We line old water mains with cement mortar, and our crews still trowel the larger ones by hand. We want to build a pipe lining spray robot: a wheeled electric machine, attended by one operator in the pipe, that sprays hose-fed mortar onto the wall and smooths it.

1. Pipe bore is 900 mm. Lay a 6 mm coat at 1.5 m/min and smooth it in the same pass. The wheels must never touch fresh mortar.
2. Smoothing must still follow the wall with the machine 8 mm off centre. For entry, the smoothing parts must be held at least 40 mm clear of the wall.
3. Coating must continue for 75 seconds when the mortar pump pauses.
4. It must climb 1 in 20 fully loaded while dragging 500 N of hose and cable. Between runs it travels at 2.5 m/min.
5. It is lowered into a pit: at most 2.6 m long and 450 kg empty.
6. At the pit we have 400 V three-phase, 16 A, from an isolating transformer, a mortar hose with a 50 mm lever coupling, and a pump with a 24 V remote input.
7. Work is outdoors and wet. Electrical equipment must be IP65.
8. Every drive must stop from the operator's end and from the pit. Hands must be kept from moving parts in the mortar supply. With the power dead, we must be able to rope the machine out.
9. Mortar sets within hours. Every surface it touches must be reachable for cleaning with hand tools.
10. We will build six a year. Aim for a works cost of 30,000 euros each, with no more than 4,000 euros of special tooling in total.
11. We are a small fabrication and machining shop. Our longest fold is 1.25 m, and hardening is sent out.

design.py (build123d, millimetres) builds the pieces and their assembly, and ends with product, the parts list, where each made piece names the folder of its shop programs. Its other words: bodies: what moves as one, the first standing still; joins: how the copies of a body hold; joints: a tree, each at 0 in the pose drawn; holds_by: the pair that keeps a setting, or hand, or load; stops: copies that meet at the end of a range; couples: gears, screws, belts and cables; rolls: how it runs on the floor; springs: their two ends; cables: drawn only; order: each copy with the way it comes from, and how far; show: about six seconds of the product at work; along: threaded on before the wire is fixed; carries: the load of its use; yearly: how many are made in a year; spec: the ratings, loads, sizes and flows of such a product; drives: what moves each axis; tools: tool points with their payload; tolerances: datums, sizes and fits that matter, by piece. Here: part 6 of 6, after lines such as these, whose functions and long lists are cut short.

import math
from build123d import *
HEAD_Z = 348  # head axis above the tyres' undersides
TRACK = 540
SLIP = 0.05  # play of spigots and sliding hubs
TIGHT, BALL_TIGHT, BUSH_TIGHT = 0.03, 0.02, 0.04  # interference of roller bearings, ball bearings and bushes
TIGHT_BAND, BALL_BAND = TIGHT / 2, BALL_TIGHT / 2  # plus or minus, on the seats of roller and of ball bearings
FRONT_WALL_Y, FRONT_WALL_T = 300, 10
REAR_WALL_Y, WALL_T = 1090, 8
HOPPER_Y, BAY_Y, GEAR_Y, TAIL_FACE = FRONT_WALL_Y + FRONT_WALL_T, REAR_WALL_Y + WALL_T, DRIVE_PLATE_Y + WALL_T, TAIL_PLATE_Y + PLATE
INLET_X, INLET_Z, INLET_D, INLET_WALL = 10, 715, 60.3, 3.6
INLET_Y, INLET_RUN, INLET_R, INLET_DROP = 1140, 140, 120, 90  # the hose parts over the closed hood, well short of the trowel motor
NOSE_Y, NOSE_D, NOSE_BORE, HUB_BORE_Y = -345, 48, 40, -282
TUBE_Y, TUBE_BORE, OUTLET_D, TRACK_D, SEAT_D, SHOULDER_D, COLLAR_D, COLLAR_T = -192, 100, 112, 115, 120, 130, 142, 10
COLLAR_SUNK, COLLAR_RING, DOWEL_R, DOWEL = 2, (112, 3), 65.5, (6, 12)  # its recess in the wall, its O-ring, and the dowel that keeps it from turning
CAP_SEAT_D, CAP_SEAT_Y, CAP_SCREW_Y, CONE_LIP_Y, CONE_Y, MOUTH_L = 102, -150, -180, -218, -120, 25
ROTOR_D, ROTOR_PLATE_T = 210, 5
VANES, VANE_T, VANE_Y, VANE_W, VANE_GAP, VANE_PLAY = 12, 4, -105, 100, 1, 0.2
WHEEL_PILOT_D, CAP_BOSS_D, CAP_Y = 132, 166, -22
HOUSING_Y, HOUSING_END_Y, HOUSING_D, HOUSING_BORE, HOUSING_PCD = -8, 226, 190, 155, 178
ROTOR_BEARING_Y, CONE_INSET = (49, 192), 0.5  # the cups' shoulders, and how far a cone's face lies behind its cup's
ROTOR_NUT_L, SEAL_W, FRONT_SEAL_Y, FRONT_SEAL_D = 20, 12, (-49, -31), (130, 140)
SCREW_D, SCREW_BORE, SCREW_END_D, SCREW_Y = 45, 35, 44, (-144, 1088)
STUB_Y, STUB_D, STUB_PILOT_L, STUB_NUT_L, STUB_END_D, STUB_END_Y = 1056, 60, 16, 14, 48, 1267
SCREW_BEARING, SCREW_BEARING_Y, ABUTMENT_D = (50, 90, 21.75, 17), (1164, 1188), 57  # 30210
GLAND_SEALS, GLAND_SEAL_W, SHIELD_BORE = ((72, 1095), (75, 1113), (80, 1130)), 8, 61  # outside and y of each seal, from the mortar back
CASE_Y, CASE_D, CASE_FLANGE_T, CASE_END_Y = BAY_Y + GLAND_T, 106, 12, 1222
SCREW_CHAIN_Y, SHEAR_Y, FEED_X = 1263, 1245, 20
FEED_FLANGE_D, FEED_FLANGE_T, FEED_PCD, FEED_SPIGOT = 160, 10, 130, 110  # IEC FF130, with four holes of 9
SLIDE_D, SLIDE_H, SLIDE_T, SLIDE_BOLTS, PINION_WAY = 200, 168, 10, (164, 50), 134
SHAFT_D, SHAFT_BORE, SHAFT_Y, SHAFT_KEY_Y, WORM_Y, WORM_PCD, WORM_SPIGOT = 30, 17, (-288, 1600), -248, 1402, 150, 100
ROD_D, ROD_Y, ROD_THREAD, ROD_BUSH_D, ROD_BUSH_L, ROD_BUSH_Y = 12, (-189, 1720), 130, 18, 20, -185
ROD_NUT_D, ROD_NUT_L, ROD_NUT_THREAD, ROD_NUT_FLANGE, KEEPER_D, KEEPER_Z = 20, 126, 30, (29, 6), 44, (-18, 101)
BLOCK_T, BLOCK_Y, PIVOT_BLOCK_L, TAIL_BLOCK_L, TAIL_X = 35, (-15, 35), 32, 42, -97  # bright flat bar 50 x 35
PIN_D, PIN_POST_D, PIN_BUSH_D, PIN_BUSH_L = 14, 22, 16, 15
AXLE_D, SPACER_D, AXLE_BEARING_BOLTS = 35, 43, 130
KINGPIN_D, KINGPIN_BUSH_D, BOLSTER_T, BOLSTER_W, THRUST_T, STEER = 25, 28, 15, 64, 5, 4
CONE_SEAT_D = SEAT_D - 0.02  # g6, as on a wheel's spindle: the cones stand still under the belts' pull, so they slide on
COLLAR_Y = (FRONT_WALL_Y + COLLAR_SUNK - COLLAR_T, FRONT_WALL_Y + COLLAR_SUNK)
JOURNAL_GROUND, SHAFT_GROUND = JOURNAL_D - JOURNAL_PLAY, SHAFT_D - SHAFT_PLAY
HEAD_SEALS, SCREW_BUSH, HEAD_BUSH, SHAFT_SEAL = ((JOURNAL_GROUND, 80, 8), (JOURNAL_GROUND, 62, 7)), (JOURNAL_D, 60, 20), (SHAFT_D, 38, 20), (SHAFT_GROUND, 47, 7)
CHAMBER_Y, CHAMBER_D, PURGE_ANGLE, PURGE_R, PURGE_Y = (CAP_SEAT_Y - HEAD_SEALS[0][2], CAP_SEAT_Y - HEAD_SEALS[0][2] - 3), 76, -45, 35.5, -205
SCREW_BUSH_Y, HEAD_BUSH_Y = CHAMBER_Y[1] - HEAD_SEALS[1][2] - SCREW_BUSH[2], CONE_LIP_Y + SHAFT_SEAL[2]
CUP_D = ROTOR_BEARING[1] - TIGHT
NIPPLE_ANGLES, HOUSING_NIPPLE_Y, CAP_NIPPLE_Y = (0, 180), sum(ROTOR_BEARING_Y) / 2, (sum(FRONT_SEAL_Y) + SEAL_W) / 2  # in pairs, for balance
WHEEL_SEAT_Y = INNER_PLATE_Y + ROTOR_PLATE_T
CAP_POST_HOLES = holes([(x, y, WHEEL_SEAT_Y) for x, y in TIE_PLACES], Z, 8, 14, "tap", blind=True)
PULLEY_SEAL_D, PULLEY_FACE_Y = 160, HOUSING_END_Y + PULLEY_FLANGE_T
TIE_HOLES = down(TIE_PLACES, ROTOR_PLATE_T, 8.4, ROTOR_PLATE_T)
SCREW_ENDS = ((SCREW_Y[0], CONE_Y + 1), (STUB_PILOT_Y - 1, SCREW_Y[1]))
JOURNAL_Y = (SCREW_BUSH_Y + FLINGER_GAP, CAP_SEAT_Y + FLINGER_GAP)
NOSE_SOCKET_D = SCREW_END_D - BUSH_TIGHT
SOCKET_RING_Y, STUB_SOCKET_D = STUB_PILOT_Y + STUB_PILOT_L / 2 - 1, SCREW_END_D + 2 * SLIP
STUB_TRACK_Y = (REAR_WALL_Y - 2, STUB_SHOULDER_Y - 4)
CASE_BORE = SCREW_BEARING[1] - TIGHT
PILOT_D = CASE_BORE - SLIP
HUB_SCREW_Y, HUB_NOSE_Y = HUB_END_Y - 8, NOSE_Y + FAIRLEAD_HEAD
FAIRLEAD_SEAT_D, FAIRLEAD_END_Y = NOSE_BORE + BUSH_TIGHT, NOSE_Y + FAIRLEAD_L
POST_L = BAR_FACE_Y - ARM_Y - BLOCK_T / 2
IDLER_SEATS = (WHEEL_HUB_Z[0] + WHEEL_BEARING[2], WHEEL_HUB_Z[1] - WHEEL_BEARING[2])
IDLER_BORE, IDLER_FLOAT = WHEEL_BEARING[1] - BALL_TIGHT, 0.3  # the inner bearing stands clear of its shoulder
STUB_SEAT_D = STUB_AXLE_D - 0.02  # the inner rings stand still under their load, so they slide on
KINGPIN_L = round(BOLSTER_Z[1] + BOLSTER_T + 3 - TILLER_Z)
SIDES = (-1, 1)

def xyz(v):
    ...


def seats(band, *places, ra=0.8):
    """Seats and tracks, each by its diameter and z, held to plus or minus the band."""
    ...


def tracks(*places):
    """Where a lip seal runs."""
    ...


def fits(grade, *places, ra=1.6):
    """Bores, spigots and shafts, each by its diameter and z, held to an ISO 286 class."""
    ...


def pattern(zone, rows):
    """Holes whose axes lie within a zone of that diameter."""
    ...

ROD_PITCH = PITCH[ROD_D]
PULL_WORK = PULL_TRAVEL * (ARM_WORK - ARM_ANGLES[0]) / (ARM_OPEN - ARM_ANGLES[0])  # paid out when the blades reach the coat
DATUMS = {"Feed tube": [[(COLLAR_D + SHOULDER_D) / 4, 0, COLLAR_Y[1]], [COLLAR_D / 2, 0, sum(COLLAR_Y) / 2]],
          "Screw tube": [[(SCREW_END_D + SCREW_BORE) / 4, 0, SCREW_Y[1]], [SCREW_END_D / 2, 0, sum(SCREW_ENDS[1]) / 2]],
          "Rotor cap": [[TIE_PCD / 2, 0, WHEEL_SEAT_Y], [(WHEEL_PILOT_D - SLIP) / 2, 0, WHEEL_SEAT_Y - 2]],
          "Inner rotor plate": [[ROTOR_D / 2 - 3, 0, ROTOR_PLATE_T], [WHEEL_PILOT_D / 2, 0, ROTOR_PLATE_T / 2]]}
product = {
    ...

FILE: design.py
    "tolerances": {name: {"general": "ISO 2768-mK", "features": features, **({"datums": DATUMS[name]} if name in DATUMS else {})} for name, features in {
        "Rotor housing": seats(TIGHT_BAND, (CUP_D, ROTOR_BEARING_Y[0] - 10), (CUP_D, ROTOR_BEARING_Y[1] + 10)),
        "Rotor cap": fits("H8", *[(d, y + SEAL_W / 2) for d, y in zip(FRONT_SEAL_D, FRONT_SEAL_Y)]) + fits("h7", (WHEEL_PILOT_D - SLIP, WHEEL_SEAT_Y - 2), (CUP_D - SLIP, HOUSING_Y + 2)) + pattern(0.1, CAP_POST_HOLES),
        "Rotor pulley": fits("H8", (PULLEY_SEAL_D, HOUSING_END_Y + SEAL_W / 2)) + fits("h7", (CUP_D - SLIP, HOUSING_END_Y - 2)),
        "Inner rotor plate": fits("H8", (WHEEL_PILOT_D, ROTOR_PLATE_T / 2), ra=3.2) + pattern(0.2, TIE_HOLES),
        "Outer rotor plate": pattern(0.2, TIE_HOLES),
        "Feed tube": seats(BALL_BAND, (CONE_SEAT_D, ROTOR_BEARING_Y[0] - 10), (CONE_SEAT_D, ROTOR_BEARING_Y[1] + 10)) + tracks((TRACK_D, CAP_NIPPLE_Y), (SHOULDER_D, HOUSING_END_Y + SEAL_W / 2))
                     + seats(BALL_BAND, (COLLAR_D, sum(COLLAR_Y) / 2), (CAP_SEAT_D, CAP_SEAT_Y - 10)) + [{"at": [(OUTLET_D + CAP_SEAT_D) / 4, 0, TUBE_Y], "place": 0.2}],
        "Hopper front wall": fits("H8", (COLLAR_D + 2 * SLIP, FRONT_WALL_T - COLLAR_SUNK / 2), ra=3.2),
        "Hopper rear wall": fits("H8", (SCREW_BEARING[1], WALL_T / 2)),
        "Drive plate": fits("H8", (WORM_SPIGOT, WALL_T / 2)),
        "Motor slide": fits("H8", (FEED_SPIGOT, SLIDE_T / 2), ra=3.2),
        "Seal gland": fits("H8", *[(d, y + GLAND_SEAL_W / 2) for d, y in GLAND_SEALS]) + fits("h7", (PILOT_D, BAY_Y - 3), (PILOT_D, CASE_Y + 2)),
        "Screw bearing housing": seats(TIGHT_BAND, (CASE_BORE, SCREW_BEARING_Y[0] - 8), (CASE_BORE, SCREW_BEARING_Y[1] + 8)),
        "Screw stub": seats(TIGHT_BAND, (SCREW_BEARING[0] + TIGHT, sum(SCREW_BEARING_Y) / 2)) + tracks((STUB_D, sum(STUB_TRACK_Y) / 2))
                      + fits("H8", (STUB_SOCKET_D, SCREW_Y[1] - 3)) + fits("h7", (STUB_END_D - SLIP, SCREW_CHAIN_Y - 5)),
        "Screw nose": seats(BALL_BAND, (JOURNAL_GROUND, sum(JOURNAL_Y) / 2), ra=0.4) + seats(BALL_BAND, (NOSE_SOCKET_D, CONE_Y - 10)),
        "Screw tube": seats(BALL_BAND, *[(SCREW_END_D, sum(end) / 2) for end in SCREW_ENDS]) + [{"at": [(SCREW_END_D + SCREW_BORE) / 4, 0, SCREW_Y[0]], "place": 0.5}],
        "Deflector cone": fits("H7", (SCREW_BUSH[1], SCREW_BUSH_Y + SCREW_BUSH[2] / 2), (HEAD_BUSH[1], HEAD_BUSH_Y + HEAD_BUSH[2] / 2)) + seats(TIGHT, (CAP_SEAT_D - SLIP, CAP_SEAT_Y - 10), ra=1.6)
                          + fits("H8", (HEAD_SEALS[0][1], CAP_SEAT_Y - 4), (HEAD_SEALS[1][1], CHAMBER_Y[1] - 4), (SHAFT_SEAL[1], CONE_LIP_Y + 4)),
        "Trowel shaft": seats(BALL_BAND, (SHAFT_GROUND, HEAD_BUSH_Y), ra=0.4) + fits("H7", (ROD_BUSH_D, ROD_BUSH_Y), (ROD_BUSH_D, SHAFT_Y[1] - ROD_BUSH_L / 2)),
        "Carrier hub": fits("H7", (-SHAFT_D, SHAFT_KEY_Y), (NOSE_BORE, HUB_NOSE_Y + 10)),
        "Rope fairlead": seats(BALL_BAND, (FAIRLEAD_SEAT_D, HUB_NOSE_Y + 10)),
        "Nut keeper": fits("H7", (SHAFT_D, KEEPER_Z[0] / 4)),
        "Pivot pin": fits("h7", (PIN_D - 0.04, POST_L + BLOCK_T / 2), ra=0.8),
        "Drive hub": fits("H8", (-AXLE_D - SLIP, 0)),
        "Leading axle": seats(BALL_BAND, *[(STUB_SEAT_D, s * TRACK / 2) for s in SIDES]),
        "Kingpin": fits("h7", (KINGPIN_D - 0.04, KINGPIN_L / 2), ra=0.8),
        "Idler hub": seats(BALL_BAND, (IDLER_BORE, IDLER_SEATS[0] - 7), (IDLER_BORE, IDLER_SEATS[1] + 7)),
    }.items()},
    "show": [
        {"move": {"handwheel": PULL_WORK * 360 / ROD_PITCH}, "light": True, "seconds": 1.5},
        {"move": {"carrier": 360, "rotor": 3600, "screw": 1440, "travel": 90}, "seconds": 4, "steady": True},
        {"move": {"handwheel": 0}, "seconds": 1},
    ],
    "spec": {"grams": 350000, "volts": 400, "watts": 7600, "ip": 65, "use": "outdoor, wet",
             "flows": [{"of": "mortar", "bar": 0, "in": [INLET_X, INLET_Y + 60, INLET_Z], "out": xyz((0, VANE_Y, HEAD_Z + OUTLET_D / 2 - 3)), "bore": 15}]},
}
